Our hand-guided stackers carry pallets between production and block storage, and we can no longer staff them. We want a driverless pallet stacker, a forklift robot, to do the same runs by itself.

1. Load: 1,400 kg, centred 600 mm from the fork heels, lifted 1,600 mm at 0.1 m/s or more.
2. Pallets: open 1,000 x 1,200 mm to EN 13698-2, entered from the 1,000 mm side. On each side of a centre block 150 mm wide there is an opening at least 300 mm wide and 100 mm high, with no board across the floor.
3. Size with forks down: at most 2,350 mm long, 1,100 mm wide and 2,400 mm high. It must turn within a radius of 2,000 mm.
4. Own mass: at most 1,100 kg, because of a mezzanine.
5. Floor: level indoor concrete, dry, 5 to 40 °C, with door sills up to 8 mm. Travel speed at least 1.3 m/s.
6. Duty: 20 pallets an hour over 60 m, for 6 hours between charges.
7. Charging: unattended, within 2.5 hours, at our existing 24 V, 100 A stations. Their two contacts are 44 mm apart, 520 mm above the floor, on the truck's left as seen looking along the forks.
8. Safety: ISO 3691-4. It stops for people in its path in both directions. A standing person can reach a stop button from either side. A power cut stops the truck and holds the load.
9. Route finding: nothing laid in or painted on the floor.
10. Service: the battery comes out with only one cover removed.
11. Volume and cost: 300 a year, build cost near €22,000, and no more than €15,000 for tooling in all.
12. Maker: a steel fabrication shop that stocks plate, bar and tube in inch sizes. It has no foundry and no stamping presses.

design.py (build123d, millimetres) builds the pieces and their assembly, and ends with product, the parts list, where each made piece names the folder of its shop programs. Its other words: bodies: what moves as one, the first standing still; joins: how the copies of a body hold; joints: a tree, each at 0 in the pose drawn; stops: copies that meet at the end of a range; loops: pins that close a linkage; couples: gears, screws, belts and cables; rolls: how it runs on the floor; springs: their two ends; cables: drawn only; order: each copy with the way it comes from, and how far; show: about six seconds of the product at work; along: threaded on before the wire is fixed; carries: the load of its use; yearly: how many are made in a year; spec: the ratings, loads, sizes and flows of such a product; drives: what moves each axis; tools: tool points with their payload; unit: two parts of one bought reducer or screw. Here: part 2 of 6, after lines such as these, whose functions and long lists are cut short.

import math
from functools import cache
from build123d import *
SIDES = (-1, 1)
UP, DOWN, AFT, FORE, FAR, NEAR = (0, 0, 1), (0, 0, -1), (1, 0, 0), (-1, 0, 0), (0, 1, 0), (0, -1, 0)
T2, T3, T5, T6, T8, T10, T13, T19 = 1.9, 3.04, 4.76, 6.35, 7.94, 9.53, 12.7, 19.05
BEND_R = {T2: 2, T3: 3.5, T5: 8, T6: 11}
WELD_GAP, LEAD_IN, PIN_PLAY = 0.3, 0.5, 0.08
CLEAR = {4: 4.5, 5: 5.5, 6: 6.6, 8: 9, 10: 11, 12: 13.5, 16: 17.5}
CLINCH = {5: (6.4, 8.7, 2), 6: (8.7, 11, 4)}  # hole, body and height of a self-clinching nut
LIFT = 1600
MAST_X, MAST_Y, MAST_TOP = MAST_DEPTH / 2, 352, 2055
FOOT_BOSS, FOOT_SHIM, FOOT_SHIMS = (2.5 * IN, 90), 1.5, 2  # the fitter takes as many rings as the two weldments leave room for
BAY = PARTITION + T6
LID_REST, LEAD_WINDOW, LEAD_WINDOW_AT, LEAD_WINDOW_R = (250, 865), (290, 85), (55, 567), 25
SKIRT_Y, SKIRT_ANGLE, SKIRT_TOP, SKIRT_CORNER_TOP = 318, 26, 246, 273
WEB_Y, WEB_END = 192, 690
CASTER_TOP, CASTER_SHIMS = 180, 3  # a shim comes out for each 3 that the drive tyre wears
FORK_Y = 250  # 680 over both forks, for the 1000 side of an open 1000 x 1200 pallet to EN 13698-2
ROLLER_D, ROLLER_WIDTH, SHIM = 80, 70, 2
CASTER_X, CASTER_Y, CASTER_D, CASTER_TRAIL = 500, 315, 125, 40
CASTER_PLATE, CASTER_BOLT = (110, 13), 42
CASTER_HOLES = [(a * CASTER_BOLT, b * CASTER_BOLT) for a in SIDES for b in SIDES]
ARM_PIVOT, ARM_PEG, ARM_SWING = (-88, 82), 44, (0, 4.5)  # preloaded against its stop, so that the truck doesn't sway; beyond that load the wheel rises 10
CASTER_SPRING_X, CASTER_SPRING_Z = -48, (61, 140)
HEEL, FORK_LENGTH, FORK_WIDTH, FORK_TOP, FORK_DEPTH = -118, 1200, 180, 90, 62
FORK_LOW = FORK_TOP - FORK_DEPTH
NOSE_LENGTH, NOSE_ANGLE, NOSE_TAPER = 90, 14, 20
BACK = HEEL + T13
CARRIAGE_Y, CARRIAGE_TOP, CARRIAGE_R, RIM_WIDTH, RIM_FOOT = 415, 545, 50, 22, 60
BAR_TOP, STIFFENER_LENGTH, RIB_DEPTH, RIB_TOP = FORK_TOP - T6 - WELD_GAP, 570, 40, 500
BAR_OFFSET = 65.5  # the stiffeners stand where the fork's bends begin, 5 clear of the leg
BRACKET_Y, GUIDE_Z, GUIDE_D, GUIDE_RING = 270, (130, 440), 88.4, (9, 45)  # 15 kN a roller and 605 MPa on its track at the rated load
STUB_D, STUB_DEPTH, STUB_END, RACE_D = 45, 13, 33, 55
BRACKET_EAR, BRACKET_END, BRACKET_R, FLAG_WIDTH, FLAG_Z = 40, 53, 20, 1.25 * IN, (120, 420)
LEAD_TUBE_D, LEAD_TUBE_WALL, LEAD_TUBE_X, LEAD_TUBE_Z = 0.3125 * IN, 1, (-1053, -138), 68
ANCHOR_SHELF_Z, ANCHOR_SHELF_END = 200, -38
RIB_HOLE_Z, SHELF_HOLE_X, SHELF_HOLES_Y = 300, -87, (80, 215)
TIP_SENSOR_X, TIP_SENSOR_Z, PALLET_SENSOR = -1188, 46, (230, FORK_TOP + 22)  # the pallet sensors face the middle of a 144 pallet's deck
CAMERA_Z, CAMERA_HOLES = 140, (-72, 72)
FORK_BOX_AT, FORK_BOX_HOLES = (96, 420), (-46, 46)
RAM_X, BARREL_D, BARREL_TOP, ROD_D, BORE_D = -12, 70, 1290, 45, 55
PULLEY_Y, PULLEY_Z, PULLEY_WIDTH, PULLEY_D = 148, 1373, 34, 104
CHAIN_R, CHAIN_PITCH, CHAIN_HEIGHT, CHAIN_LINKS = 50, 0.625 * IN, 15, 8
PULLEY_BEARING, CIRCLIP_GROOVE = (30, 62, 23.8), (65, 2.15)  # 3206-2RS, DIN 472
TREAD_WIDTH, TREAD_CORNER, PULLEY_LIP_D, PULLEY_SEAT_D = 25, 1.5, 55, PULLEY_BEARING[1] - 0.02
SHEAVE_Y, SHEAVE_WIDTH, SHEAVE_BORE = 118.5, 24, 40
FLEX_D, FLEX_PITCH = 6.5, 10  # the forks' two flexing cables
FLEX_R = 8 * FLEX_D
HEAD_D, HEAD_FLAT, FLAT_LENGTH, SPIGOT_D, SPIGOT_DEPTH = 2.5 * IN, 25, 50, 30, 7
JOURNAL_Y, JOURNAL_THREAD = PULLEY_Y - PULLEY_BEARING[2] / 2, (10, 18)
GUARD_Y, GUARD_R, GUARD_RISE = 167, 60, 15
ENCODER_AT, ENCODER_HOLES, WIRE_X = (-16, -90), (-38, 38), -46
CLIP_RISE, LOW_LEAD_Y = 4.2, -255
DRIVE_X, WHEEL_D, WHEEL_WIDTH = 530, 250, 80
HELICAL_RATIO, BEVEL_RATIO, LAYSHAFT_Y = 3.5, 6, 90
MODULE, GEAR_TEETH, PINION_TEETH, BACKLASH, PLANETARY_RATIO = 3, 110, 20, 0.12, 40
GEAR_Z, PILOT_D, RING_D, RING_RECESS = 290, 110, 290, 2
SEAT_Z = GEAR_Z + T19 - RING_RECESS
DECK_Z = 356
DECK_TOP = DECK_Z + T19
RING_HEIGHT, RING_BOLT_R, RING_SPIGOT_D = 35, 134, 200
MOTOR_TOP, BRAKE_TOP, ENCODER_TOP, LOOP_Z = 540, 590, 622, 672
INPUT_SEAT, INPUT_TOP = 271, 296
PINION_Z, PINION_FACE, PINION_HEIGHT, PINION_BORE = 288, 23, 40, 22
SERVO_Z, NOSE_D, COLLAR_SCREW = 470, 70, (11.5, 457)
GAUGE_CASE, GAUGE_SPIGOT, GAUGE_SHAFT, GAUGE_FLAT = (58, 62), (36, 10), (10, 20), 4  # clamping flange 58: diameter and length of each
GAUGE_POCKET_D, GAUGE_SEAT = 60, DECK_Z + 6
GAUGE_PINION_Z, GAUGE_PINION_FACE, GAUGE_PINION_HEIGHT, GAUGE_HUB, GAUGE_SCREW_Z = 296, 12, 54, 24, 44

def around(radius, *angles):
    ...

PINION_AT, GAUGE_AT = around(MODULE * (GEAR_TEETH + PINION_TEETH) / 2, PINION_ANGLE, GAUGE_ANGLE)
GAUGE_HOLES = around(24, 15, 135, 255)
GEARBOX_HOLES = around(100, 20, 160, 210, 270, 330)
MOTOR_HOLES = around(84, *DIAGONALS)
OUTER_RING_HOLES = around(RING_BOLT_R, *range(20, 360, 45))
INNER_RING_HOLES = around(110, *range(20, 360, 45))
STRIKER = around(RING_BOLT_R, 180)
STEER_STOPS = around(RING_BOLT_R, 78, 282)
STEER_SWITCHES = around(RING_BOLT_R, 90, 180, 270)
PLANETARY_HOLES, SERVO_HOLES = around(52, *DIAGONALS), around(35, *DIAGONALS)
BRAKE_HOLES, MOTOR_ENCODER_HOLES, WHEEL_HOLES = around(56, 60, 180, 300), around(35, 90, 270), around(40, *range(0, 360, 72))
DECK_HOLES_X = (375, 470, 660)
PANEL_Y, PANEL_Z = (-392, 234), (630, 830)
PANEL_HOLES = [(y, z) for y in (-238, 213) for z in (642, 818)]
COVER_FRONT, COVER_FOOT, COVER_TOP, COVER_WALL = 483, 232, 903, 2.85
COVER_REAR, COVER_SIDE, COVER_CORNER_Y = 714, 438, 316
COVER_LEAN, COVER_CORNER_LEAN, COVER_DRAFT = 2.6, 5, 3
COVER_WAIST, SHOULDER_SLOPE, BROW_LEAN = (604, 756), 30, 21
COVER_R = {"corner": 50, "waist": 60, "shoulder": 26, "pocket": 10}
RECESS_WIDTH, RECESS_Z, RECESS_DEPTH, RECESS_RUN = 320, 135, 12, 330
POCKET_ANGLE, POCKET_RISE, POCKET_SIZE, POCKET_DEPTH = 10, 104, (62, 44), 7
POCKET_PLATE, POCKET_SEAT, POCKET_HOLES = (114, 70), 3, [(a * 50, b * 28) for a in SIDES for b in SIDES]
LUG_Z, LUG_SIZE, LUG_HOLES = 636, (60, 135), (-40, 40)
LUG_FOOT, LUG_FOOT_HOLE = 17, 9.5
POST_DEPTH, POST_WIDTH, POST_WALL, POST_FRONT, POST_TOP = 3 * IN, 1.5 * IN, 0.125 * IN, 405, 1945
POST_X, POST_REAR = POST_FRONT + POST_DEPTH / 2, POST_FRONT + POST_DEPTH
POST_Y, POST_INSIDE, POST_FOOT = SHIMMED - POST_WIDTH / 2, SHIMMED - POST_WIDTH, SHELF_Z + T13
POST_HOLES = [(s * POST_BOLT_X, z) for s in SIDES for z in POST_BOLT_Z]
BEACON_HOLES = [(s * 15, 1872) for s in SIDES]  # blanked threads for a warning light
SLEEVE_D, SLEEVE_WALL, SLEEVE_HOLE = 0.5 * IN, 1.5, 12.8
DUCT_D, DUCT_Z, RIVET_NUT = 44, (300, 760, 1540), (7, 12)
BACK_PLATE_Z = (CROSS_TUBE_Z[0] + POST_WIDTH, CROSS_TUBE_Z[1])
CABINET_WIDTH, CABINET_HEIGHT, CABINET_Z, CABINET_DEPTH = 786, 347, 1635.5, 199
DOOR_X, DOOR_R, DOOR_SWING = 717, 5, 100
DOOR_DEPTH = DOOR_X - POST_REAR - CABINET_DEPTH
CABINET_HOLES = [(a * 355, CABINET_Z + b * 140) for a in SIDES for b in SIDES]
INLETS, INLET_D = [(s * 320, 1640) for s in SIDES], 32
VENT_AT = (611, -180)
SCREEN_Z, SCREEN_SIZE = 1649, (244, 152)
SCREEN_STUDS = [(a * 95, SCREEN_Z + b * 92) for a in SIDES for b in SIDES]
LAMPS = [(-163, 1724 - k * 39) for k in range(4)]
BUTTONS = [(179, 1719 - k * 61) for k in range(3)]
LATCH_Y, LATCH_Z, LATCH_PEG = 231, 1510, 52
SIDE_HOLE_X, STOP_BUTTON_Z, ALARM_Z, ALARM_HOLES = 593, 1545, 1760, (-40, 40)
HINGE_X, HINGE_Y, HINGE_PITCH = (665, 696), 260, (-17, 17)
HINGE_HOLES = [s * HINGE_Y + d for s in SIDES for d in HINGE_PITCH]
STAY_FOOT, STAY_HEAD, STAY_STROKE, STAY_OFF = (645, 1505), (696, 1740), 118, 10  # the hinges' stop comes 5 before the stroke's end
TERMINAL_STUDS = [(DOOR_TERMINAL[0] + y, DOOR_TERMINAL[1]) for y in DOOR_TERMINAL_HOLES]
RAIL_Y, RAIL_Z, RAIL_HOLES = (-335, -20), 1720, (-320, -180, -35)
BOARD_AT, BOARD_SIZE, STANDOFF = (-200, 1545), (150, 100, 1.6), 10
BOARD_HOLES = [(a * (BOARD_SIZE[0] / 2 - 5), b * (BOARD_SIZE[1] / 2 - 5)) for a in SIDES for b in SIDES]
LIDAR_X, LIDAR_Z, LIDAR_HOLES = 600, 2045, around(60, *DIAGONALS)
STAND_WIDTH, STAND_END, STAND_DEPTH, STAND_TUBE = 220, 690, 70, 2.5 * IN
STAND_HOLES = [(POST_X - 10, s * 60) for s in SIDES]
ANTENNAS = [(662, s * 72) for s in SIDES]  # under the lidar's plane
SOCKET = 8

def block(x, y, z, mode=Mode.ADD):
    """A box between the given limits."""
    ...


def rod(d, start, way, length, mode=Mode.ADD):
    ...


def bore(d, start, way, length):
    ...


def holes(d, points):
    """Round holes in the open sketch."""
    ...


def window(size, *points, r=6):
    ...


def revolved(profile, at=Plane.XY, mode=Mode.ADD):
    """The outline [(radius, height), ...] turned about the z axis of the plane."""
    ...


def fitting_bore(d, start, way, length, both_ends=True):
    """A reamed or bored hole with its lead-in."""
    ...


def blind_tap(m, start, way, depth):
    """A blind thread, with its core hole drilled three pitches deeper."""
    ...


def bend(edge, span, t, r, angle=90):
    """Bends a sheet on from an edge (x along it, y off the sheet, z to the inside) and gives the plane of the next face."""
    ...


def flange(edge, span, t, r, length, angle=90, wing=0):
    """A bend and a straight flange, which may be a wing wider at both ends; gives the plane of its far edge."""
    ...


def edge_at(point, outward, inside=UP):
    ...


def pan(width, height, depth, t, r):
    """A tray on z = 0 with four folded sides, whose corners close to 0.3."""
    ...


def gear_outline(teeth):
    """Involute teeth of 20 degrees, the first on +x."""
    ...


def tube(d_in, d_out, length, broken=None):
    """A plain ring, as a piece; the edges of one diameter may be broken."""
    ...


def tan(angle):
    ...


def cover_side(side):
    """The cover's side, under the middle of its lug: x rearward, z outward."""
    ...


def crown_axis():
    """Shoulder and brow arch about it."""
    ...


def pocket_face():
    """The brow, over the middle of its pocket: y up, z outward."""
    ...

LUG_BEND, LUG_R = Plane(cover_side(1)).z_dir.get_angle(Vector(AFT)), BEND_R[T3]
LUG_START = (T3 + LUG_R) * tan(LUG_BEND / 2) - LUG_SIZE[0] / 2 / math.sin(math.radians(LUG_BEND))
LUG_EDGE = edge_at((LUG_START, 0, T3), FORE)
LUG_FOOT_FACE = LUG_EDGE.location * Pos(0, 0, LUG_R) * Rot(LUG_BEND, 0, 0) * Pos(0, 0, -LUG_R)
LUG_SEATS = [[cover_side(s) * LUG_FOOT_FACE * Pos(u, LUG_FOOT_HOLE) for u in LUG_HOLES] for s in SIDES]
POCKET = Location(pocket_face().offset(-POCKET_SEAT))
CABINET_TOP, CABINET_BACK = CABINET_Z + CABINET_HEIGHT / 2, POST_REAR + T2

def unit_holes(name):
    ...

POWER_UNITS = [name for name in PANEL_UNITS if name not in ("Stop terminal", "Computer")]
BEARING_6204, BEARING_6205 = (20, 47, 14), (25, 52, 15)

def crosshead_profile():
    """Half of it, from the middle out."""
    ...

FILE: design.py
def make_crosshead():
    """Along z; the rod meets it from -y."""
    half = crosshead_profile()
    with BuildPart() as head:
        revolved([(r, -z) for r, z in reversed(half)] + half)
        for s in SIDES:
            block((-HEAD_D, HEAD_D), sorted((s * HEAD_FLAT, s * HEAD_D)), (-FLAT_LENGTH / 2, FLAT_LENGTH / 2), Mode.SUBTRACT)
            blind_tap(JOURNAL_THREAD[0], (0, 0, s * half[-1][1]), (0, 0, -s), JOURNAL_THREAD[1])
        fitting_bore(SPIGOT_D, (0, -HEAD_FLAT, 0), FAR, SPIGOT_DEPTH, both_ends=False)
        bore(CLEAR[12], (0, -HEAD_FLAT, 0), FAR, HEAD_D)
    return head.part


BEARING_FACE, TREAD_D = PULLEY_BEARING[2] / 2, 2 * CHAIN_R - CHAIN_HEIGHT


def make_chain_pulley():
    """Open toward +z; the bearing lies between a lip and a circlip."""
    half, rim, tread = PULLEY_WIDTH / 2, PULLEY_D / 2, TREAD_WIDTH / 2
    with BuildPart() as pulley:
        Cylinder(rim, PULLEY_WIDTH)
        chamfer(pulley.edges().filter_by(GeomType.CIRCLE), 1)
        revolved([(TREAD_D / 2, -tread), (rim, -tread), (rim, tread), (TREAD_D / 2, tread)], mode=Mode.SUBTRACT)
        fillet([e for e in pulley.edges().filter_by(GeomType.CIRCLE) if math.isclose(2 * e.radius, TREAD_D)], TREAD_CORNER)
        bore(PULLEY_LIP_D, (0, 0, half), DOWN, PULLEY_WIDTH)
        fitting_bore(PULLEY_SEAT_D, (0, 0, half), DOWN, half + BEARING_FACE, both_ends=False)
        bore(CIRCLIP_GROOVE[0], (0, 0, BEARING_FACE), UP, CIRCLIP_GROOVE[1])
    return pulley.part


SPACER = (PULLEY_BEARING[0] + 0.2, 37.5, GUARD_Y - JOURNAL_Y - PULLEY_BEARING[2])
SHEAVE_R, SHEAVE_GROOVE = FLEX_R + 4.5, FLEX_D / 2 + 0.25


def make_pulley_spacer():
    return tube(*SPACER)


def make_cable_sheave():
    with BuildPart() as sheave:
        with BuildSketch(Plane.XZ):
            Rectangle(SHEAVE_R, SHEAVE_WIDTH, align=(Align.MIN, Align.CENTER))
            with Locations(*[(FLEX_R + 10, s * FLEX_PITCH / 2) for s in SIDES]):
                SlotCenterToCenter(20, 2 * SHEAVE_GROOVE, mode=Mode.SUBTRACT)
        revolve(axis=Axis.Z)
        fitting_bore(SHEAVE_BORE, (0, 0, -SHEAVE_WIDTH / 2), UP, SHEAVE_WIDTH)
    return sheave.part


def make_pulley_guard():
    with BuildPart() as guard:
        with BuildSketch():
            SlotCenterToCenter(2 * GUARD_RISE, 2 * (GUARD_R + T3), rotation=90)
            holes(CLEAR[10], [(0, 0)])
        extrude(amount=T5)
    return guard.part


def rolled_hood(width):
    with BuildPart() as hood:
        block((GUARD_R, GUARD_R + T3), (0, GUARD_RISE), (-width, 0))
        flange(Plane((GUARD_R, GUARD_RISE, 0), x_dir=UP, z_dir=FORE), (-width, 0), T3, GUARD_R, GUARD_RISE, 180)
    return hood.part


def make_pulley_hood():
    """Keeps a slack chain on its pulley."""
    return rolled_hood(PULLEY_WIDTH + 2)


def make_sheave_hood():
    """Reaches on over the sheave, and passes its rims closer than a cable is thick."""
    return rolled_hood(GUARD_Y - SHEAVE_Y + SHEAVE_WIDTH / 2)


# ---------------------------------------------------------------- carriage and forks


def make_carriage_plate():
    """The forks pass through it, and are welded to both its faces; the toes of the welds on their tops are ground."""
    outer = FORK_Y + FORK_WIDTH / 2 + 14
    with BuildPart() as plate:
        with BuildSketch() as face:
            Polygon((-outer, FORK_LOW), (outer, FORK_LOW), (CARRIAGE_Y, RIM_FOOT), (CARRIAGE_Y, CARRIAGE_TOP), (-CARRIAGE_Y, CARRIAGE_TOP), (-CARRIAGE_Y, RIM_FOOT), align=None)
            fillet(face.vertices().group_by(Axis.Y)[-1], CARRIAGE_R)
            window((FORK_WIDTH + 2 * WELD_GAP, 2 * FORK_TOP), *[(s * FORK_Y, 0) for s in SIDES], r=BEND_R[T6] + T6)
            window((100, 28), (0, CAMERA_Z))
            holes(5, [(y, CAMERA_Z) for y in CAMERA_HOLES] + [(FORK_BOX_AT[0] + y, FORK_BOX_AT[1]) for y in FORK_BOX_HOLES])
            holes(12, [(s * PALLET_SENSOR[0], PALLET_SENSOR[1]) for s in SIDES])
        extrude(amount=T13)
    return plate.part


def make_carriage_rim():
    flat = CARRIAGE_Y - CARRIAGE_R
    with BuildPart() as rim:
        block((-flat, flat), (-RIM_WIDTH / 2, RIM_WIDTH / 2), (0, T5))
        for s in SIDES:
            flange(edge_at((s * flat, 0, T5), (s, 0, 0)), (-RIM_WIDTH / 2, RIM_WIDTH / 2), T5, CARRIAGE_R - T5, CARRIAGE_TOP - CARRIAGE_R - RIM_FOOT)
    return rim.part


def make_anchor_shelf():
    with BuildPart() as shelf:
        with BuildSketch():
            with Locations((BACK, 0)):
                Rectangle(ANCHOR_SHELF_END - BACK, 2 * BRACKET_Y, align=(Align.MIN, Align.CENTER))
            with Locations(*[(BACK, s * (FORK_Y - BAR_OFFSET)) for s in SIDES]):
                Rectangle(2 * RIB_DEPTH, T19 + 2 * WELD_GAP, mode=Mode.SUBTRACT)
            holes(BARREL_D + 34, [(RAM_X, 0)])
            holes(CLEAR[16], [(RAM_X - CHAIN_R, s * PULLEY_Y) for s in SIDES])
            holes(6, [(WIRE_X, ENCODER_AT[1])])
            window((2 * (SHELF_HOLE_X + 10 - BACK), 20), *[(BACK, s * y) for s in SIDES for y in SHELF_HOLES_Y], r=8)
        extrude(amount=T19)
    return shelf.part


BRACKET_TOP = MAST_TOP - LIFT
BRACKET_LOW = sum(GUIDE_Z) - BRACKET_TOP


def make_roller_bracket():
    """It stands on the fork's tongue, and its shoulder meets the top tie; both ends are alike, so that it serves either side"""
    half = [(BACK, FORK_TOP), (BRACKET_EAR, FORK_TOP), (BRACKET_EAR, BRACKET_LOW), (BRACKET_END, BRACKET_LOW)]
    with BuildPart() as bracket:
        with BuildSketch() as side:
            Polygon(*half, *[(x, sum(GUIDE_Z) - z) for x, z in reversed(half)], align=None)
            fillet([v for v in side.vertices() if v.X > 0 and not BRACKET_LOW <= v.Y <= BRACKET_TOP], BRACKET_R)
        extrude(amount=T19)
        for z in GUIDE_Z:
            fitting_bore(STUB_D, (0, z, T19), DOWN, T19, both_ends=False)
    return bracket.part


def make_switch_flag():
    """The zone switches' target, well inboard of the upright"""
    with BuildPart() as flag:
        block((-T6, 0), (0, FLAG_WIDTH), FLAG_Z)
    return flag.part


def make_fork():
    """The heel's top edge lies on the y axis."""
    r, half, nose = BEND_R[T6], FORK_WIDTH / 2, FORK_LENGTH - NOSE_LENGTH
    flat, leg, sides = half - r - T6, FORK_DEPTH - r - T6, nose - 45
    relief, land, ramp = sides + T6, sides + 2 * T6, (T6, leg - 18)
    neck = half - (nose - land) * tan(NOSE_TAPER)
    end = neck - NOSE_LENGTH * tan(NOSE_TAPER)
    with BuildPart() as fork:
        with BuildSketch():
            tongue, tail = BAR_OFFSET - T19 / 2 - WELD_GAP, T13 + RIB_DEPTH
            Polygon((tail, 0), (tail, tongue), (T13, tongue), (T13, flat), (-sides, flat), (-sides, flat - 2), (-relief, flat - 2), (-relief, half), (-land, half), (-nose, neck), (-nose, 0), align=None)
        extrude(amount=-T6)
        face = bend(edge_at((0, flat, -T6), FAR, DOWN), (-T13, sides), T6, r)
        with BuildSketch(face):
            Polygon((-T13, 0), (sides, 0), (sides, ramp[0]), (land, ramp[0]), (land, ramp[1]), (sides, ramp[1]), (sides - 45, leg), (-T13, leg), align=None)
        extrude(amount=-T6)
        face = bend(Plane(face.location * Pos(land, 0) * Rot(0, 0, -90)), (-ramp[1], -ramp[0]), T6, r, NOSE_TAPER)
        with BuildSketch(face) as cheek:
            Polygon((-ramp[1], 0), (-ramp[0], 0), (-ramp[0], 80), (-ramp[0] - 14, 80), align=None)
            fillet(cheek.vertices().group_by(Axis.Y)[-1], 5)
        extrude(amount=-T6)
        mirror(about=Plane.XZ)
        face = bend(edge_at((-nose, 0, -T6), FORE, DOWN), (-neck, neck), T6, r, NOSE_ANGLE)
        with BuildSketch(face) as tip:
            Polygon((-neck, 0), (neck, 0), (end, NOSE_LENGTH), (-end, NOSE_LENGTH), align=None)
            fillet(tip.vertices().group_by(Axis.Y)[-1], 30)
        extrude(amount=-T6)
    return fork.part


def make_fork_stiffener():
    """One piece round the heel: it fills the fork's height and is welded along its top, passes the carriage plate and rises behind it as its rib"""
    tip, rear = HEEL - STIFFENER_LENGTH, BACK + RIB_DEPTH
    with BuildPart() as bar:
        with BuildSketch() as side:
            Polygon((tip, BAR_TOP - 15), (tip + 150, FORK_LOW), (rear, FORK_LOW), (rear, RIB_TOP - 80), (BACK + 15, RIB_TOP), (BACK, RIB_TOP), (BACK, BAR_TOP), (tip, BAR_TOP), align=None)
            fillet(side.vertices().sort_by_distance((rear, FORK_LOW))[0], 15)
            holes(13.5, [(SHELF_HOLE_X, RIB_HOLE_Z)])
        extrude(amount=T19)
    return bar.part


def make_lead_tube():
    """Keeps the tip sensor's lead up in the fork, between its side and the stiffener"""
    return tube(LEAD_TUBE_D - 2 * LEAD_TUBE_WALL, LEAD_TUBE_D, LEAD_TUBE_X[1] - LEAD_TUBE_X[0])


def make_sensor_lug():
    with BuildPart() as lug:
        with BuildSketch() as face:
            with Locations((0, FORK_LOW + 2)):
                Rectangle(50, FORK_DEPTH - T6 - 2, align=(Align.CENTER, Align.MIN))
            fillet(face.vertices().group_by(Axis.Y)[0], 10)
            holes(12, [(0, TIP_SENSOR_Z)])
        extrude(amount=T8)
    return lug.part


# ---------------------------------------------------------------- steering


DECK_BORES = ((RING_SPIGOT_D, (0, 0)), (NOSE_D, PINION_AT))
GAUGE_POCKET_DEPTH = DECK_TOP - GAUGE_SEAT


def make_drive_deck():
    planetary = [(PINION_AT[0] + x, PINION_AT[1] + y) for x, y in PLANETARY_HOLES]
    encoder = [(GAUGE_AT[0] + x, GAUGE_AT[1] + y) for x, y in GAUGE_HOLES]
    with BuildPart() as deck:
        with BuildSketch():
            with Locations(((BAY + 2 + WEB_END) / 2 - DRIVE_X, 0)):
                RectangleRounded(WEB_END - BAY - 2, 2 * (WEB_Y + 16), 8)
            holes(CLEAR[8], INNER_RING_HOLES)
            holes(CLEAR[10], [(x - DRIVE_X, s * WEB_Y) for x in DECK_HOLES_X for s in SIDES])
            holes(6, planetary)
            holes(10, STEER_STOPS)
            holes(12, STEER_SWITCHES)
            holes(CLEAR[4], encoder)
            holes(GAUGE_SPIGOT[0], [GAUGE_AT])
        extrude(amount=T19)
        for d, at in DECK_BORES:
            fitting_bore(d, (*at, T19), DOWN, T19, both_ends=False)
        fitting_bore(GAUGE_POCKET_D, (*GAUGE_AT, T19), DOWN, GAUGE_POCKET_DEPTH, both_ends=False)
    return deck.part


def make_steering_gear():
    """Also the turntable: slewing ring and motor sit in its recess, the gearbox hangs under it."""
    with BuildPart() as gear:
        with BuildSketch():
            add(gear_outline(GEAR_TEETH))
            holes(10, GEARBOX_HOLES)
            holes(8, MOTOR_HOLES + OUTER_RING_HOLES)
        extrude(amount=T19)
        fitting_bore(RING_D, (0, 0, T19), DOWN, RING_RECESS, both_ends=False)
        fitting_bore(PILOT_D, (0, 0, T19 - RING_RECESS), DOWN, T19 - RING_RECESS)
    return gear.part


PINION_HUB, KEY_WIDTH, KEYWAY = 40, 6, PINION_BORE / 2 + 2.8  # key to DIN 6885


def make_steering_pinion():
    with BuildPart() as pinion:
        extrude(gear_outline(PINION_TEETH), PINION_FACE)
        revolved([(0, 0), (PINION_HUB / 2, 0), (PINION_HUB / 2, PINION_HEIGHT - 1), (PINION_HUB / 2 - 1, PINION_HEIGHT), (0, PINION_HEIGHT)])
        fitting_bore(PINION_BORE, (0, 0, 0), UP, PINION_HEIGHT)
        block((0, KEYWAY), (-KEY_WIDTH / 2, KEY_WIDTH / 2), (0, PINION_HEIGHT), Mode.SUBTRACT)
    return pinion.part


def make_encoder_pinion():
    """Carries no load; a set screw holds it on the flat of the encoder's shaft."""
    hub, top = GAUGE_HUB / 2, GAUGE_PINION_HEIGHT
    with BuildPart() as pinion:
        extrude(gear_outline(PINION_TEETH), GAUGE_PINION_FACE)
        revolved([(0, 0), (hub, 0), (hub, top - 1), (hub - 1, top), (0, top)])
        fitting_bore(GAUGE_SHAFT[0], (0, 0, top), DOWN, top, both_ends=False)
        bore(5, (0, 0, GAUGE_SCREW_Z), FORE, GAUGE_HUB)
    return pinion.part


def make_loop_bracket():
    """Stands on the brake; the motor's leads are tied to its roof, so that their loop doesn't pull on the terminals."""
    r, edge, half, height = BEND_R[T3], 68, 30, LOOP_Z - 6 - BRAKE_TOP
    with BuildPart() as bracket:
        with BuildSketch() as foot:
            Polygon((14, -58), (38, -58), (edge - 8, -half), (edge, -half), (edge, half), (edge - 8, half), (38, 58), (14, 58), align=None)
            fillet(foot.vertices().group_by(Axis.X)[0], 5)
            holes(85, [(0, 0)])
            window((40, 16), (38, 0), r=7)
            holes(CLEAR[6], BRAKE_HOLES[::2])
        extrude(amount=T3)
        wall = flange(edge_at((edge, 0, T3), AFT), (-half, half), T3, r, height - 2 * (r + T3))
        flange(wall, (-half, half), T3, r, 22)
        for y in (-23, -7.5, 7.5, 23):
            bore(5, (edge - 15, y, height), DOWN, T3)
    return bracket.part


def make_power_panel():
    with BuildPart() as panel:
        with BuildSketch():
            with Locations((sum(PANEL_Y) / 2, sum(PANEL_Z) / 2)):
                RectangleRounded(PANEL_Y[1] - PANEL_Y[0], PANEL_Z[1] - PANEL_Z[0], 6)
            holes(CLEAR[6], PANEL_HOLES)
            holes(5, [p for name in POWER_UNITS for p in unit_holes(name)])
        extrude(amount=T8)
    return panel.part


# ---------------------------------------------------------------- gantry, cabinet and lidar stand


def box_tube(length):
    with BuildSketch() as section:
        RectangleRounded(POST_DEPTH, POST_WIDTH, 1.5 * POST_WALL)
        RectangleRounded(POST_DEPTH - 2 * POST_WALL, POST_WIDTH - 2 * POST_WALL, 0.5 * POST_WALL, mode=Mode.SUBTRACT)
    extrude(section.sketch, length)


def make_post():
    """Also the harness duct; its cable holes face -y."""
    with BuildPart() as post:
        box_tube(POST_TOP - POST_FOOT)
        for x, z in POST_HOLES:
            bore(SLEEVE_HOLE, (x, -POST_WIDTH / 2, z - POST_FOOT), FAR, POST_WIDTH)
        for z in DUCT_Z:
            bore(DUCT_D, (0, -POST_WIDTH / 2, z - POST_FOOT), FAR, POST_WALL)
        for x, z in BEACON_HOLES:
            bore(6, (x, POST_WIDTH / 2, z - POST_FOOT), NEAR, POST_WALL)
        for _, y, z in (place.position for place in LUG_SEATS[1]):
            bore(RIVET_NUT[0], (-POST_DEPTH / 2, y - POST_Y, z - POST_FOOT), AFT, POST_DEPTH)  # on both faces, so that it serves either side
    return post.part


def make_lower_cross_tube():
    with BuildPart() as beam:
        box_tube(2 * POST_INSIDE)
        bore(6.6, (0, -POST_WIDTH / 2, POST_INSIDE), FAR, POST_WALL)  # vent
    return beam.part


def make_upper_cross_tube():
    with BuildPart() as beam:
        box_tube(2 * POST_INSIDE)
        for x, y in STAND_HOLES:
            bore(SLEEVE_HOLE, (x - POST_X, -POST_WIDTH / 2, POST_INSIDE + y), FAR, POST_WIDTH)
    return beam.part


def make_sleeve():
    """Keeps a bolt from crushing the tube"""
    return tube(SLEEVE_D - 2 * SLEEVE_WALL, SLEEVE_D, POST_WIDTH)


def make_back_plate():
    with BuildPart() as plate:
        with BuildSketch():
            with Locations((0, sum(BACK_PLATE_Z) / 2)):
                Rectangle(2 * POST_INSIDE, BACK_PLATE_Z[1] - BACK_PLATE_Z[0])
            holes(6, CABINET_HOLES)
            holes(5, [(y, RAIL_Z) for y in RAIL_HOLES] + unit_holes("Computer"))
            holes(INLET_D + 10, INLETS)
        extrude(amount=T6)
    return plate.part


def make_cover_lug():
    half = LUG_SIZE[1] / 2
    with BuildPart() as lug:
        with BuildSketch() as face:
            Polygon((LUG_START, -half), (LUG_SIZE[0] / 2, -half), (LUG_SIZE[0] / 2, half), (LUG_START, half), align=None)
            fillet(face.vertices().group_by(Axis.X)[-1], 6)
            holes(CLEAR[6], [(0, z) for z in LUG_HOLES])
        extrude(amount=T3)
        flange(LUG_EDGE, (-half, half), T3, LUG_R, LUG_FOOT, LUG_BEND)
        with BuildSketch(LUG_FOOT_FACE):
            with Locations(*[(u, LUG_FOOT_HOLE) for u in LUG_HOLES]):
                Circle(CLEAR[5] / 2)
        extrude(amount=-T3, mode=Mode.SUBTRACT)
    return lug.part


def make_cabinet():
    """Back, roof and floor, with a lip for the latches. Its back lies on z = 0; x runs across the truck and y up."""
    r, half, high = BEND_R[T2], CABINET_WIDTH / 2, CABINET_HEIGHT / 2
    flat, lip = high - r - T2, half - 2 * T2
    with BuildPart() as cabinet:
        with BuildSketch():
            with Locations((0, CABINET_Z)):
                Rectangle(CABINET_WIDTH, 2 * flat)
            holes(CLEAR[6], CABINET_HOLES)
            holes(CLEAR[5], [(y, RAIL_Z) for y in RAIL_HOLES] + unit_holes("Computer"))
            holes(INLET_D, INLETS)
            holes(4.2, [(BOARD_AT[0] + u, BOARD_AT[1] + v) for u, v in BOARD_HOLES])
        extrude(amount=T2)
        flange(edge_at((0, CABINET_Z + flat, T2), FAR), (-half, half), T2, r, CABINET_DEPTH - r - T2)
        floor = flange(edge_at((0, CABINET_Z - flat, T2), NEAR), (-half, half), T2, r, CABINET_DEPTH - 2 * (r + T2))
        flange(floor, (-lip, lip), T2, r, 18)
        for d, y, x in [(CLINCH[5][0], y, HINGE_X[0]) for y in HINGE_HOLES] + [(25, 0, LIDAR_X)]:
            bore(d, (y, CABINET_TOP, x - POST_REAR), NEAR, T2)
        bore(16.2, (VENT_AT[1], CABINET_Z - high, VENT_AT[0] - POST_REAR), FAR, T2)
    return cabinet.part


def make_cabinet_side():
    with BuildPart() as side:
        with BuildSketch() as face:
            with Locations((CABINET_BACK, CABINET_Z)):
                Rectangle(CABINET_DEPTH - T2, CABINET_HEIGHT - 2 * T2, align=(Align.MIN, Align.CENTER))
            fillet(face.vertices().group_by(Axis.X)[0], BEND_R[T2] + WELD_GAP)
            holes(22.3, [(SIDE_HOLE_X, STOP_BUTTON_Z)])
            holes(16, [(SIDE_HOLE_X, ALARM_Z)])
            holes(CLEAR[5], [STAY_FOOT])
            holes(CLEAR[4], [(SIDE_HOLE_X + x, ALARM_Z) for x in ALARM_HOLES])
        extrude(amount=T2)
    return side.part


def make_cabinet_door():
    """Its face lies on z = 0, seen from inside."""
    cuts = [(16.2, LAMPS), (22.3, BUTTONS + [(s * LATCH_Y, LATCH_Z) for s in SIDES]), (8.5, [(s * LATCH_Y, LATCH_Z + LATCH_PEG) for s in SIDES]), (4, SCREEN_STUDS + TERMINAL_STUDS)]
    with BuildPart() as door:
        pan(CABINET_WIDTH, CABINET_HEIGHT, DOOR_DEPTH, T2, DOOR_R)
        with BuildSketch():
            with Locations((0, SCREEN_Z - CABINET_Z)):
                RectangleRounded(*SCREEN_SIZE, 2)
            for d, points in cuts:
                with Locations(*[(-y, z - CABINET_Z) for y, z in points]):
                    Circle(d / 2)
        extrude(amount=T2, mode=Mode.SUBTRACT)
        for y in HINGE_HOLES:
            bore(CLINCH[5][0], (y, CABINET_HEIGHT / 2, DOOR_X - HINGE_X[1]), NEAR, T2)
        bore(5, (-CABINET_WIDTH / 2, STAY_HEAD[1] - CABINET_Z, DOOR_X - STAY_HEAD[0]), AFT, CABINET_WIDTH)
    return door.part


def make_relay_board():
    with BuildPart() as board:
        with BuildSketch():
            Rectangle(*BOARD_SIZE[:2])
            holes(3.2, BOARD_HOLES)
        extrude(amount=BOARD_SIZE[2])
    return board.part


def make_lidar_bracket():
    r, start = BEND_R[T5], POST_REAR + 6
    flat, half = STAND_WIDTH / 2 - r - T5, (STAND_END - start) / 2
    with BuildPart() as bracket:
        block((POST_FRONT, STAND_END), (T5 - flat, flat - T5), (0, T5))
        block((start, STAND_END), (-flat, flat), (0, T5))
        for s in SIDES:
            flange(edge_at((start + half, s * flat, 0), (0, s, 0), DOWN), (-half, half), T5, r, STAND_DEPTH - r - T5)
        for d, (x, y) in [(CLEAR[8], p) for p in STAND_HOLES] + [(16.2, p) for p in ANTENNAS] + [(25, (LIDAR_X, 0))]:
            bore(d, (x, y, 0), UP, T5)
    return bracket.part


def make_lidar_tube():
    return tube(STAND_TUBE - 2 * POST_WALL, STAND_TUBE, LIDAR_Z - T6 - POST_TOP - T5)


def make_lidar_plate():
    with BuildPart() as plate:
        with BuildSketch():
            Circle(72)
            holes(30, [(0, 0)])
            holes(5, LIDAR_HOLES)
        extrude(amount=T6)
    return plate.part


# ---------------------------------------------------------------- cover


def cover_body(inset, front, foot):
    """The solid that lies inset under the cover's skin: flat rear, corners, sides and top round an arched shoulder and brow."""

    def wall(point, normal):
        return Plane(Vector(point) - Vector(normal).normalized() * inset, z_dir=normal)

    def creases(part):
        found = [(e, [f.normal_at(e @ 0.5) for f in part.faces() if e in f.edges()]) for e in part.edges() if e.center().X > front - 79 and e.center().Z > foot + 1]
        return [e for e, (a, b) in found if a.dot(b) < 0.999]

    def dish(face, size, r, depth, slope):
        """A shallow recess with sloping walls."""
        sections = []
        for height in (-depth, 4):
            grow = (height + depth) / tan(slope) + inset * tan(slope / 2)
            with BuildSketch(face.offset(height)) as section:
                RectangleRounded(size[0] + 2 * grow, size[1] + 2 * grow, r + grow)
            sections.append(section.sketch)
        loft(sections, ruled=True, mode=Mode.SUBTRACT)

    waist, crown = Vector(COVER_WAIST[0], 0, COVER_WAIST[1]), crown_axis()
    with BuildSketch(Plane.XZ) as profile:
        brow, shoulder = (waist.X - 300 * tan(BROW_LEAN), waist.Z + 300), (waist.X + 300, waist.Z - 300 * tan(SHOULDER_SLOPE))
        Polygon((300, 100), (shoulder[0], 100), shoulder, COVER_WAIST, brow, (300, brow[1]), align=None)
        fillet(profile.vertices().sort_by_distance(COVER_WAIST)[0], COVER_R["waist"])
        if inset:
            offset(amount=-inset, kind=Kind.INTERSECTION)
    rear = wall((COVER_REAR, 0, COVER_FOOT), (1, 0, tan(COVER_LEAN)))
    with BuildPart() as body:
        revolve(profile.sketch.rotate(crown, -45), crown, 90)
        split(bisect_by=rear, keep=Keep.BOTTOM)
        split(bisect_by=wall((COVER_FRONT, 0, COVER_TOP), (tan(COVER_DRAFT), 0, 1)), keep=Keep.BOTTOM)
        for s in SIDES:
            x, y = around(1, s * SKIRT_ANGLE)[0]
            split(bisect_by=wall((COVER_REAR, s * COVER_CORNER_Y, COVER_FOOT), (x, y, tan(COVER_CORNER_LEAN))), keep=Keep.BOTTOM)
            split(bisect_by=wall((COVER_FRONT, s * COVER_SIDE, COVER_FOOT), (tan(COVER_DRAFT), s, tan(COVER_LEAN))), keep=Keep.BOTTOM)
        split(bisect_by=Plane.YZ.offset(front - 80), keep=Keep.TOP)
        split(bisect_by=Plane.XY.offset(foot), keep=Keep.TOP)
        fillet([e for e in creases(body.part) if e.geom_type == GeomType.LINE and abs((e % 0).Z) > 0.7], COVER_R["corner"] - inset)
        fillet(creases(body.part), COVER_R["shoulder"] - inset)
        split(bisect_by=Plane.YZ.offset(front), keep=Keep.TOP)
        fading = Pos(0, RECESS_Z) * Rot(math.degrees(RECESS_DEPTH / RECESS_RUN), 0, 0) * Pos(0, 300)
        dish(Plane(Plane(rear.origin, x_dir=FAR, z_dir=rear.z_dir).location * fading), (RECESS_WIDTH, 600), 45, RECESS_DEPTH, 25)
        brow_face = pocket_face().offset(-inset)
        dish(brow_face, [side + 6 for side in POCKET_PLATE], 5, POCKET_SEAT, 25)
        dish(brow_face, POCKET_SIZE, 5, POCKET_DEPTH, 25)
        rim = next(face for face in body.faces().filter_by(brow_face) if face.inner_wires())
        fillet(rim.inner_wires()[0].edges(), COVER_R["pocket"] - inset)
    return body.part


def make_cover():
    with BuildPart() as cover:
        add(cover_body(0, COVER_FRONT, COVER_FOOT))
        add(cover_body(COVER_WALL, COVER_FRONT - 8, COVER_FOOT - 8), mode=Mode.SUBTRACT)
        for s in SIDES:
            face = Plane(cover_side(s))
            for z in LUG_HOLES:
                bore(CLEAR[6], face.from_local_coords((0, z, 1)), -face.z_dir, COVER_WALL + 2)
        for at in POCKET_HOLES:
            bore(CLEAR[4], (POCKET * Pos(*at, 1)).position, -Plane(POCKET).z_dir, COVER_WALL + 2)
    return cover.part


def make_pocket_plate():
    """Closes the pocket in the cover's brow."""
    with BuildPart() as plate:
        with BuildSketch():
            RectangleRounded(*POCKET_PLATE, 4)
            holes(CLEAR[4], POCKET_HOLES)
        extrude(amount=T2)
    return plate.part


def make_nut_strip():
    with BuildPart() as strip:
        with BuildSketch():
            RectangleRounded(30, 120, 5)
            holes(6, [(0, z) for z in LUG_HOLES])
        extrude(amount=T6)
    return strip.part


# ---------------------------------------------------------------- standard parts

HEADS = {"ISO4762": {3: (5.5, 3), 4: (7, 4), 5: (8.5, 5), 6: (10, 6), 8: (13, 8), 10: (16, 10), 12: (18, 12)},
         "ISO7380": {4: (7.6, 2.2), 5: (9.5, 2.75), 6: (10.5, 3.3), 8: (14, 4.4), 10: (17.5, 5.5)}, "ISO4017": {10: (16, 6.4)}}
NUTS = {"ISO4032 M4": (4, 7, 3.2), "ISO4032 M10": (10, 16, 8.4), "ISO4032 M16": (16, 24, 14.8), "ISO4035 M16": (16, 24, 8), "ISO4035 M12x1": (12, 18, 6), "ISO7040 M8": (8, 13, 9.2),
        "panel nut M22x1.5": (22, 27, 5), "panel nut M16x1": (16, 19, 4)}
RINGS = {"ISO7089 M4": (4.3, 9, 0.8), "ISO7089 M10": (10.5, 20, 2), "washer DIN 440 M8": (9, 28, 3), "washer DIN 440 M10": (11, 34, 3), "support ring DIN 988 20x28x2": (20.1, 28, SHIM), "STANDOFF M3x10": (3, 4.2, STANDOFF),
         "washer DIN 440 M5": (5.5, 18, 2), "washer DIN 440 M6": (6.6, 22, 2), "shim ring DIN 988 25x35x1.5": (25.1, 35, FOOT_SHIM)}


def hexagon(across, z, height, mode=Mode.ADD):
    with BuildSketch(Plane.XY.offset(z)) as section:
        RegularPolygon(across / 2, 6, major_radius=False)
    extrude(section.sketch, height, mode=mode)

@cache
def make_standard(name):
    """A screw, nut, washer or press-in fastener by its name."""
    kind, size = name.split()[:2]
    with BuildPart() as part:
        if name in RINGS:
            add(tube(*RINGS[name]))
        elif name in NUTS:
            m, across, height = NUTS[name]
            hexagon(across, 0, height)
            bore(m, (0, 0, 0), UP, height)
        elif kind == "CLINCH":
            m = int(size[1:])
            shank, body, height = CLINCH[m]
            revolved([(m / 2, -0.9), (shank / 2, -0.9), (shank / 2, 0), (body / 2, 0), (body / 2, height), (m / 2, height)])
        else:
            m, length = (int(v) for v in size[1:].split("x"))
            rod(m, (0, 0, 0), UP if kind == "STUD" else DOWN, length)
            if kind == "ISO4017":
                hexagon(HEADS[kind][m][0], 0, HEADS[kind][m][1])
            elif kind == "ISO4026":
                hexagon(m / 2, -0.6 * m, m, Mode.SUBTRACT)
            elif kind != "STUD":
                d, high = HEADS[kind][m]
                crown = [(d / 2, 0.9 * high), (0.45 * d, high)] if kind == "ISO4762" else [(d / 2, 0.15 * high), (0.4 * d, 0.6 * high), (0.23 * d, high)]
                revolved([(0, 0), (d / 2, 0), *crown, (0, high)])
                hexagon(m * (0.8 if kind == "ISO4762" else 0.6), 0.45 * high, high, Mode.SUBTRACT)
    return part.part


def make_bearing_inner(d, outside, width):
    return tube(d, d + 8.6, width, broken=d)


def make_bearing_outer(d, outside, width):
    return tube(d + 9.2, outside, width, broken=outside)


def make_circlip():
    with BuildPart() as clip:
        add(tube(CIRCLIP_GROOVE[0] - 8, CIRCLIP_GROOVE[0], 2))
        block((20, 40), (-7, 7), (0, 2), Mode.SUBTRACT)
    return clip.part


def make_grommet(d, wall):
    with BuildPart() as grommet:
        r = d / 2
        revolved([(r - 3, -2), (r - 0.3, -2), (r + 0.7, 0), (r, 0), (r, wall), (r + 2, wall), (r + 1, wall + 2), (r - 3, wall + 2)])
    return grommet.part


def make_window_grommet():
    def outline(z, grow):
        with BuildSketch(Plane.XY.offset(z), mode=Mode.PRIVATE) as section:
            RectangleRounded(LEAD_WINDOW[0] + 2 * grow, LEAD_WINDOW[1] + 2 * grow, LEAD_WINDOW_R + grow)
        return section.sketch

    barb, neck, rim, opening = [outline(-2, -0.3), outline(0, 0.7)], outline(0, 0), outline(T6, 3), outline(-2, -2)
    with BuildPart() as grommet:
        loft(barb, ruled=True)
        extrude(neck, T6)
        extrude(rim, 2)
        extrude(opening, T6 + 4, mode=Mode.SUBTRACT)
    return grommet.part


def make_cable_clip():
    with BuildPart() as clip:
        block((-8, 8), (-8, 8), (0, 1.4))
        rod(8, (0, -4, CLIP_RISE), FAR, 8)
        bore(5.4, (0, -4, CLIP_RISE), FAR, 8)
    return clip.part


def make_rivet_nut():
    """Its head is flush at z = 0. Drawn without the bulge that setting gives it"""
    r, length = RIVET_NUT[0] / 2, RIVET_NUT[1]
    with BuildPart() as nut:
        revolved([(2.8, 0), (r, 0), (r, -length), (2.5, -length), (2.5, -length / 2), (2.8, -length / 2)])
    return nut.part


# ---------------------------------------------------------------- bought running gear


def make_load_roller():
    half, seat_r, inner = ROLLER_WIDTH / 2, BEARING_6204[1] / 2 - 0.01, ROLLER_WIDTH / 2 - BEARING_6204[2]
    side = [(20, inner), (seat_r, inner), (seat_r, half), (ROLLER_D / 2 - 3, half), (ROLLER_D / 2, half - 3)]
    with BuildPart() as roller:
        revolved(side + [(r, -z) for r, z in reversed(side)])
    return roller.part


def make_caster_plate():
    side, t = CASTER_PLATE
    with BuildPart() as plate:
        with BuildSketch(Plane.XY.offset(CASTER_TOP)):
            RectangleRounded(side, side, 10)
            holes(CLEAR[10], CASTER_HOLES)
        extrude(amount=-t)
        revolved([(0, 140), (18, 140), (18, 145.95), (12, 145.95), (12, 158), (46, 158), (46, CASTER_TOP - t), (0, CASTER_TOP - t)])
    return plate.part


def make_caster_fork():
    """The swivel head; a slot in each leg limits the arm's swing."""
    (x, z), roof = ARM_PIVOT, CASTER_SPRING_Z[1]
    with BuildPart() as fork:
        revolved([(12.05, 146), (46, 146), (46, 157.95), (12.05, 157.95)])
        block((-72, -20), (-26.9, 26.9), (roof, roof + 8))
        rod(19, (CASTER_SPRING_X, 0, roof), DOWN, 10)
        for y in (-26.9, 21):
            with BuildSketch(Plane.XZ.offset(-y)) as leg:
                Polygon((x - 14, z - 14), (-32, z - 14), (-32, roof), (-72, roof), (x - 14, z + 14), align=None)
                fillet(leg.vertices().group_by(Axis.Y)[0], 8)
                with BuildLine(mode=Mode.PRIVATE) as swing:
                    CenterArc(ARM_PIVOT, ARM_PEG, ARM_SWING[0], ARM_SWING[1] - ARM_SWING[0])
                SlotArc(swing.edge(), 8.04, mode=Mode.SUBTRACT)
            extrude(amount=-5.9)
        rod(16, (x, -33, z), FAR, 66)
    return fork.part


def make_caster_arm():
    """Trails from the fork against a preloaded spring, so that the drive wheel keeps its grip."""
    (x, z), seat_z, axle = ARM_PIVOT, CASTER_SPRING_Z[0], CASTER_D / 2
    with BuildPart() as arm:
        for s in SIDES:
            with BuildSketch(Plane.XZ.offset(-s * 27)) as bar:
                Polygon((x - 14, z - 12), (-72, seat_z - 10), (CASTER_TRAIL + 16, axle - 16), (CASTER_TRAIL + 16, axle + 14), (-40, z + 14), (x - 14, z + 14), align=None)
                fillet(bar.vertices(), 8)
                holes(16.1, [ARM_PIVOT])
            extrude(amount=-s * 6)
            rod(8, (x + ARM_PEG, s * 27, z), (0, -s, 0), 6)
        block((CASTER_SPRING_X - 21, CASTER_SPRING_X + 21), (-27, 27), (seat_z - 8, seat_z))
        rod(19, (CASTER_SPRING_X, 0, seat_z), UP, 10)
        rod(16, (CASTER_TRAIL, -33, axle), FAR, 66)
    return arm.part


def make_caster_wheel():
    r = CASTER_D / 2
    side = [(8.05, 26.8), (20, 26.8), (22, 8), (r - 18, 8), (r - 15, 25), (r - 4, 25), (r, 21)]
    with BuildPart() as wheel:
        revolved(side + [(x, -z) for x, z in reversed(side)])
    return wheel.part


def make_drive_tyre():
    r, half = WHEEL_D / 2, WHEEL_WIDTH / 2
    with BuildPart() as tyre:
        revolved([(r - 20, -half), (r - 6, -half), (r, 6 - half), (r, half - 6), (r - 6, half), (r - 20, half)])
    return tyre.part


def make_drive_rim():
    r, half = WHEEL_D / 2 - 20, WHEEL_WIDTH / 2
    with BuildPart() as rim:
        revolved([(25, -10), (r - 10, -10), (r - 7, -half), (r, -half), (r, half), (r - 7, half), (r - 10, 2), (25, 2)])
        for x, y in WHEEL_HOLES:
            bore(CLEAR[12], (x, y, -10), UP, 12)
    return rim.part


def make_gearbox_housing():
    axle = WHEEL_D / 2
    with BuildPart() as housing:
        revolved([(0, GEAR_Z - 12), (115, GEAR_Z - 12), (115, GEAR_Z), (PILOT_D / 2 - 0.03, GEAR_Z), (PILOT_D / 2 - 0.03, GEAR_Z + 5), (0, GEAR_Z + 5)])
        for d, y in ((92, 0), (156, LAYSHAFT_Y)):
            rod(d, (0, y, WHEEL_D + 4), UP, GEAR_Z - WHEEL_D - 4)
        rod(76, (0, LAYSHAFT_Y - 1, 190), UP, 70)
        rod(200, (0, 50, axle), FAR, 70)
        rod(92, (0, 22, axle), FAR, 118)
        bore(144, (0, LAYSHAFT_Y, 260), UP, 24)
        bore(46, (0, 0, 260), UP, 40)
        bore(BEARING_6205[1], (0, LAYSHAFT_Y, 222), UP, 40)
        bore(38, (0, LAYSHAFT_Y, 200), UP, 30)
        bore(184, (0, 58, axle), FAR, 53)
        bore(68, (0, 22, axle), FAR, 110)
        for x, y in GEARBOX_HOLES:
            bore(CLEAR[10], (x, y, GEAR_Z - 12), UP, 12)
    return housing.part


def make_input_pinion():
    """Keyed, and screwed against the motor shaft's shoulder before the motor goes in."""
    with BuildPart() as pinion:
        revolved([(11.5, 262), (19.8, 262), (19.8, 282), (16, 282), (16, INPUT_TOP), (9.5, INPUT_TOP), (9.5, INPUT_SEAT), (11.5, INPUT_SEAT)])
        block((0, 12.3), (-3, 3), (262, INPUT_TOP), Mode.SUBTRACT)
    return pinion.part


def make_layshaft():
    """Helical wheel and bevel pinion, drawn to their pitch surfaces"""
    with BuildPart() as shaft:
        revolved([(0, 185), (9.8, 185), (13.8, 209), (12.5, 209), (12.5, 260), (16, 260), (16, 262), (69.8, 262), (69.8, 282), (0, 282)])
    return shaft.part


def make_wheel_shaft():
    """With its hub flange and crown wheel, whose teeth are left off"""
    with BuildPart() as shaft:
        revolved([(0, -8), (24.97, -8), (24.97, 2), (55, 2), (55, 16), (20, 16), (20, 53), (26, 53), (26, 62), (84, 62), (84, 75.8), (60, 79.8), (56, 74), (26, 74), (26, 112), (20, 112), (20, 131), (0, 131)])
        for x, y in WHEEL_HOLES:
            bore(12, (x, y, 2), UP, 14)
    return shaft.part


def make_wheel_seal():
    """A lip seal as it is before fitting."""
    with BuildPart() as seal:
        revolved([(34.5, 0), (34.5, 8), (32, 8), (32, 2), (23, 2), (23, 7), (21, 7), (19.4, 5.5), (21, 0)])
    return seal.part


def make_taper_cone():
    with BuildPart() as cone:
        revolved([(20, 0), (31, 0), (27, 19), (20, 19)])
    return cone.part


def make_taper_cup():
    with BuildPart() as cup:
        revolved([(30.05, 4.75), (34, 4.75), (34, 19), (27.05, 19)])
    return cup.part


def make_traction_stator():
    with BuildPart() as stator:
        pilot = PILOT_D / 2 - 0.03
        fins = [p for z in range(385, 470, 14) for p in ((75, z), (70, z + 2), (70, z + 7), (75, z + 9))]
        revolved([(13.5, SEAT_Z - 4), (pilot, SEAT_Z - 4), (pilot, SEAT_Z), (93, SEAT_Z), (93, SEAT_Z + 12), (75, SEAT_Z + 12), *fins, (75, MOTOR_TOP), (13.5, MOTOR_TOP),
                  (13.5, 527), (26, 527), (26, 505), (44.5, 505), (44.5, 335), (26, 335), (26, 312), (13.5, 312)])
        block((66, 108), (-32, 32), (480, 530))
        for y in (-20, 0, 20):
            rod(16, (92, y, 530), UP, SOCKET)
        for x, y in MOTOR_HOLES:
            bore(CLEAR[8], (x, y, SEAT_Z), UP, 12)
        for x, y in BRAKE_HOLES:
            bore(6, (x, y, MOTOR_TOP), DOWN, 14)
    return stator.part


def make_traction_rotor():
    with BuildPart() as rotor:
        revolved([(0, INPUT_SEAT + 1), (9.5, INPUT_SEAT + 1), (9.5, INPUT_TOP), (12.5, INPUT_TOP), (12.5, 327), (16, 327), (16, 350), (44, 350), (44, 490), (16, 490), (16, 512), (12.5, 512), (12.5, MOTOR_TOP),
                  (6, MOTOR_TOP), (6, ENCODER_TOP - 6), (0, ENCODER_TOP - 6)])
        block((0, 12), (-3, 3), (INPUT_SEAT + 4, INPUT_TOP - 3))
        bore(6, (0, 0, INPUT_SEAT + 1), UP, 16)
        hexagon(20, MOTOR_TOP, 12)
    return rotor.part


def make_brake_magnet():
    with BuildPart() as brake:
        revolved([(48, MOTOR_TOP), (64, MOTOR_TOP), (64, BRAKE_TOP), (14, BRAKE_TOP), (14, MOTOR_TOP + 12), (48, MOTOR_TOP + 12)])
        rod(12, (50, 0, BRAKE_TOP), UP, SOCKET)
        for x, y in BRAKE_HOLES:
            bore(CLEAR[6], (x, y, MOTOR_TOP), UP, BRAKE_TOP - MOTOR_TOP)
        for x, y in MOTOR_ENCODER_HOLES:
            bore(4, (x, y, BRAKE_TOP), DOWN, 10)
    return brake.part


def make_brake_disc():
    with BuildPart() as disc:
        rod(94, (0, 0, MOTOR_TOP + 0.1), UP, 11.8)
        hexagon(20.05, MOTOR_TOP, 12, Mode.SUBTRACT)
    return disc.part


def make_motor_encoder():
    with BuildPart() as encoder:
        revolved([(6.1, BRAKE_TOP), (41, BRAKE_TOP), (41, BRAKE_TOP + 3), (29, BRAKE_TOP + 3), (29, ENCODER_TOP), (0, ENCODER_TOP), (0, ENCODER_TOP - 4), (6.1, ENCODER_TOP - 4)])
        for s in SIDES:
            rod(12, (0, s * 9, ENCODER_TOP), UP, 5)
        for x, y in MOTOR_ENCODER_HOLES:
            bore(CLEAR[4], (x, y, BRAKE_TOP), UP, 3)
    return encoder.part


def make_slewing_outer_ring():
    top, r = SEAT_Z + RING_HEIGHT, RING_D / 2 - 0.05
    with BuildPart() as ring:
        revolved([(122.1, SEAT_Z), (r - 0.5, SEAT_Z), (r, SEAT_Z + 0.5), (r, top), (122.1, top), (122.1, 335), (126.1, 331), (122.1, 327)])
        for x, y in OUTER_RING_HOLES:
            bore(CLEAR[8], (x, y, top), DOWN, RING_HEIGHT)
            bore(14, (x, y, top), DOWN, 9)
        bore(10, (*STRIKER[0], top), DOWN, 20)
    return ring.part


def make_slewing_inner_ring():
    low, spigot = SEAT_Z + 12, RING_SPIGOT_D / 2 - 0.04
    with BuildPart() as ring:
        revolved([(95, low), (122, low), (122, 327), (126, 331), (122, 335), (122, DECK_Z), (spigot, DECK_Z), (spigot, DECK_Z + 3.5), (spigot - 0.5, DECK_Z + 4), (95, DECK_Z + 4)])
        for x, y in INNER_RING_HOLES:
            bore(8, (x, y, DECK_Z), DOWN, 26)
    return ring.part


def make_planetary_case():
    with BuildPart() as case:
        with BuildSketch(Plane.XY.offset(DECK_TOP)):
            RectangleRounded(90, 90, 6)
            holes(CLEAR[6], PLANETARY_HOLES)
        extrude(amount=10)
        revolved([(0, 332), (NOSE_D / 2 - 0.03, 332), (NOSE_D / 2 - 0.03, DECK_TOP), (40, DECK_TOP), (40, SERVO_Z), (0, SERVO_Z)])
        revolved([(0, 332), (11.05, 332), (11.05, 392), (28, 392), (28, 448), (25, 448), (25, SERVO_Z), (0, SERVO_Z)], mode=Mode.SUBTRACT)
        bore(9, (COLLAR_SCREW[0], 0, COLLAR_SCREW[1]), FAR, 45)
        for x, y in SERVO_HOLES:
            bore(5, (x, y, SERVO_Z), DOWN, 12)
    return case.part


def make_planetary_output():
    top, r = PINION_Z + PINION_HEIGHT, PINION_BORE / 2 - 0.01
    with BuildPart() as shaft:
        revolved([(0, PINION_Z + 0.3), (r - 0.5, PINION_Z + 0.3), (r, PINION_Z + 0.8), (r, top), (14, top), (14, 331.9), (r, 331.9), (r, 392.1), (27, 392.1), (27, 420), (0, 420)])
        block((0, KEYWAY - 0.3), (-KEY_WIDTH / 2 + 0.01, KEY_WIDTH / 2 - 0.01), (PINION_Z + 4, top - 4))
        bore(8, (0, 0, PINION_Z), UP, 18)
    return shaft.part


def make_planetary_input():
    """With its slit clamp hub."""
    with BuildPart() as sun:
        x, z = COLLAR_SCREW
        revolved([(0, 420.1), (27.95, 420.1), (27.95, 447.9), (10, 447.9), (10, z - 7), (19, z - 7), (19, z + 7), (7, z + 7), (7, 438), (0, 438)])
        block((0, 20), (-0.75, 0.75), (447.9, z + 7), Mode.SUBTRACT)
        bore(8, (x, 7, z), FAR, 20)
        bore(CLEAR[4], (x, 0, z), FAR, 7)
        bore(4, (x, 0, z), NEAR, 20)
    return sun.part


def make_servo_stator():
    with BuildPart() as stator:
        with BuildSketch(Plane.XY.offset(SERVO_Z)):
            RectangleRounded(60, 60, 4)
            holes(CLEAR[5], SERVO_HOLES)
        extrude(amount=8)
        revolved([(0, SERVO_Z - 3), (24.97, SERVO_Z - 3), (24.97, SERVO_Z), (29, SERVO_Z), (29, 592), (26, 595), (0, 595)])
        revolved([(0, SERVO_Z - 3), (7.05, SERVO_Z - 3), (7.05, 488), (17, 488), (17, 560), (7.05, 560), (7.05, 575), (0, 575)], mode=Mode.SUBTRACT)
        for z in (545, 578):
            rod(14, (0, -25, z), NEAR, 4 + SOCKET)
    return stator.part


def make_servo_rotor():
    with BuildPart() as rotor:
        revolved([(0, 440), (7, 440), (7, 488.1), (16.5, 488.1), (16.5, 559.9), (7, 559.9), (7, 574), (0, 574)])
    return rotor.part


GAUGE_NOSE, GAUGE_TOP = GAUGE_SEAT - GAUGE_SPIGOT[1], GAUGE_SEAT + GAUGE_CASE[1]
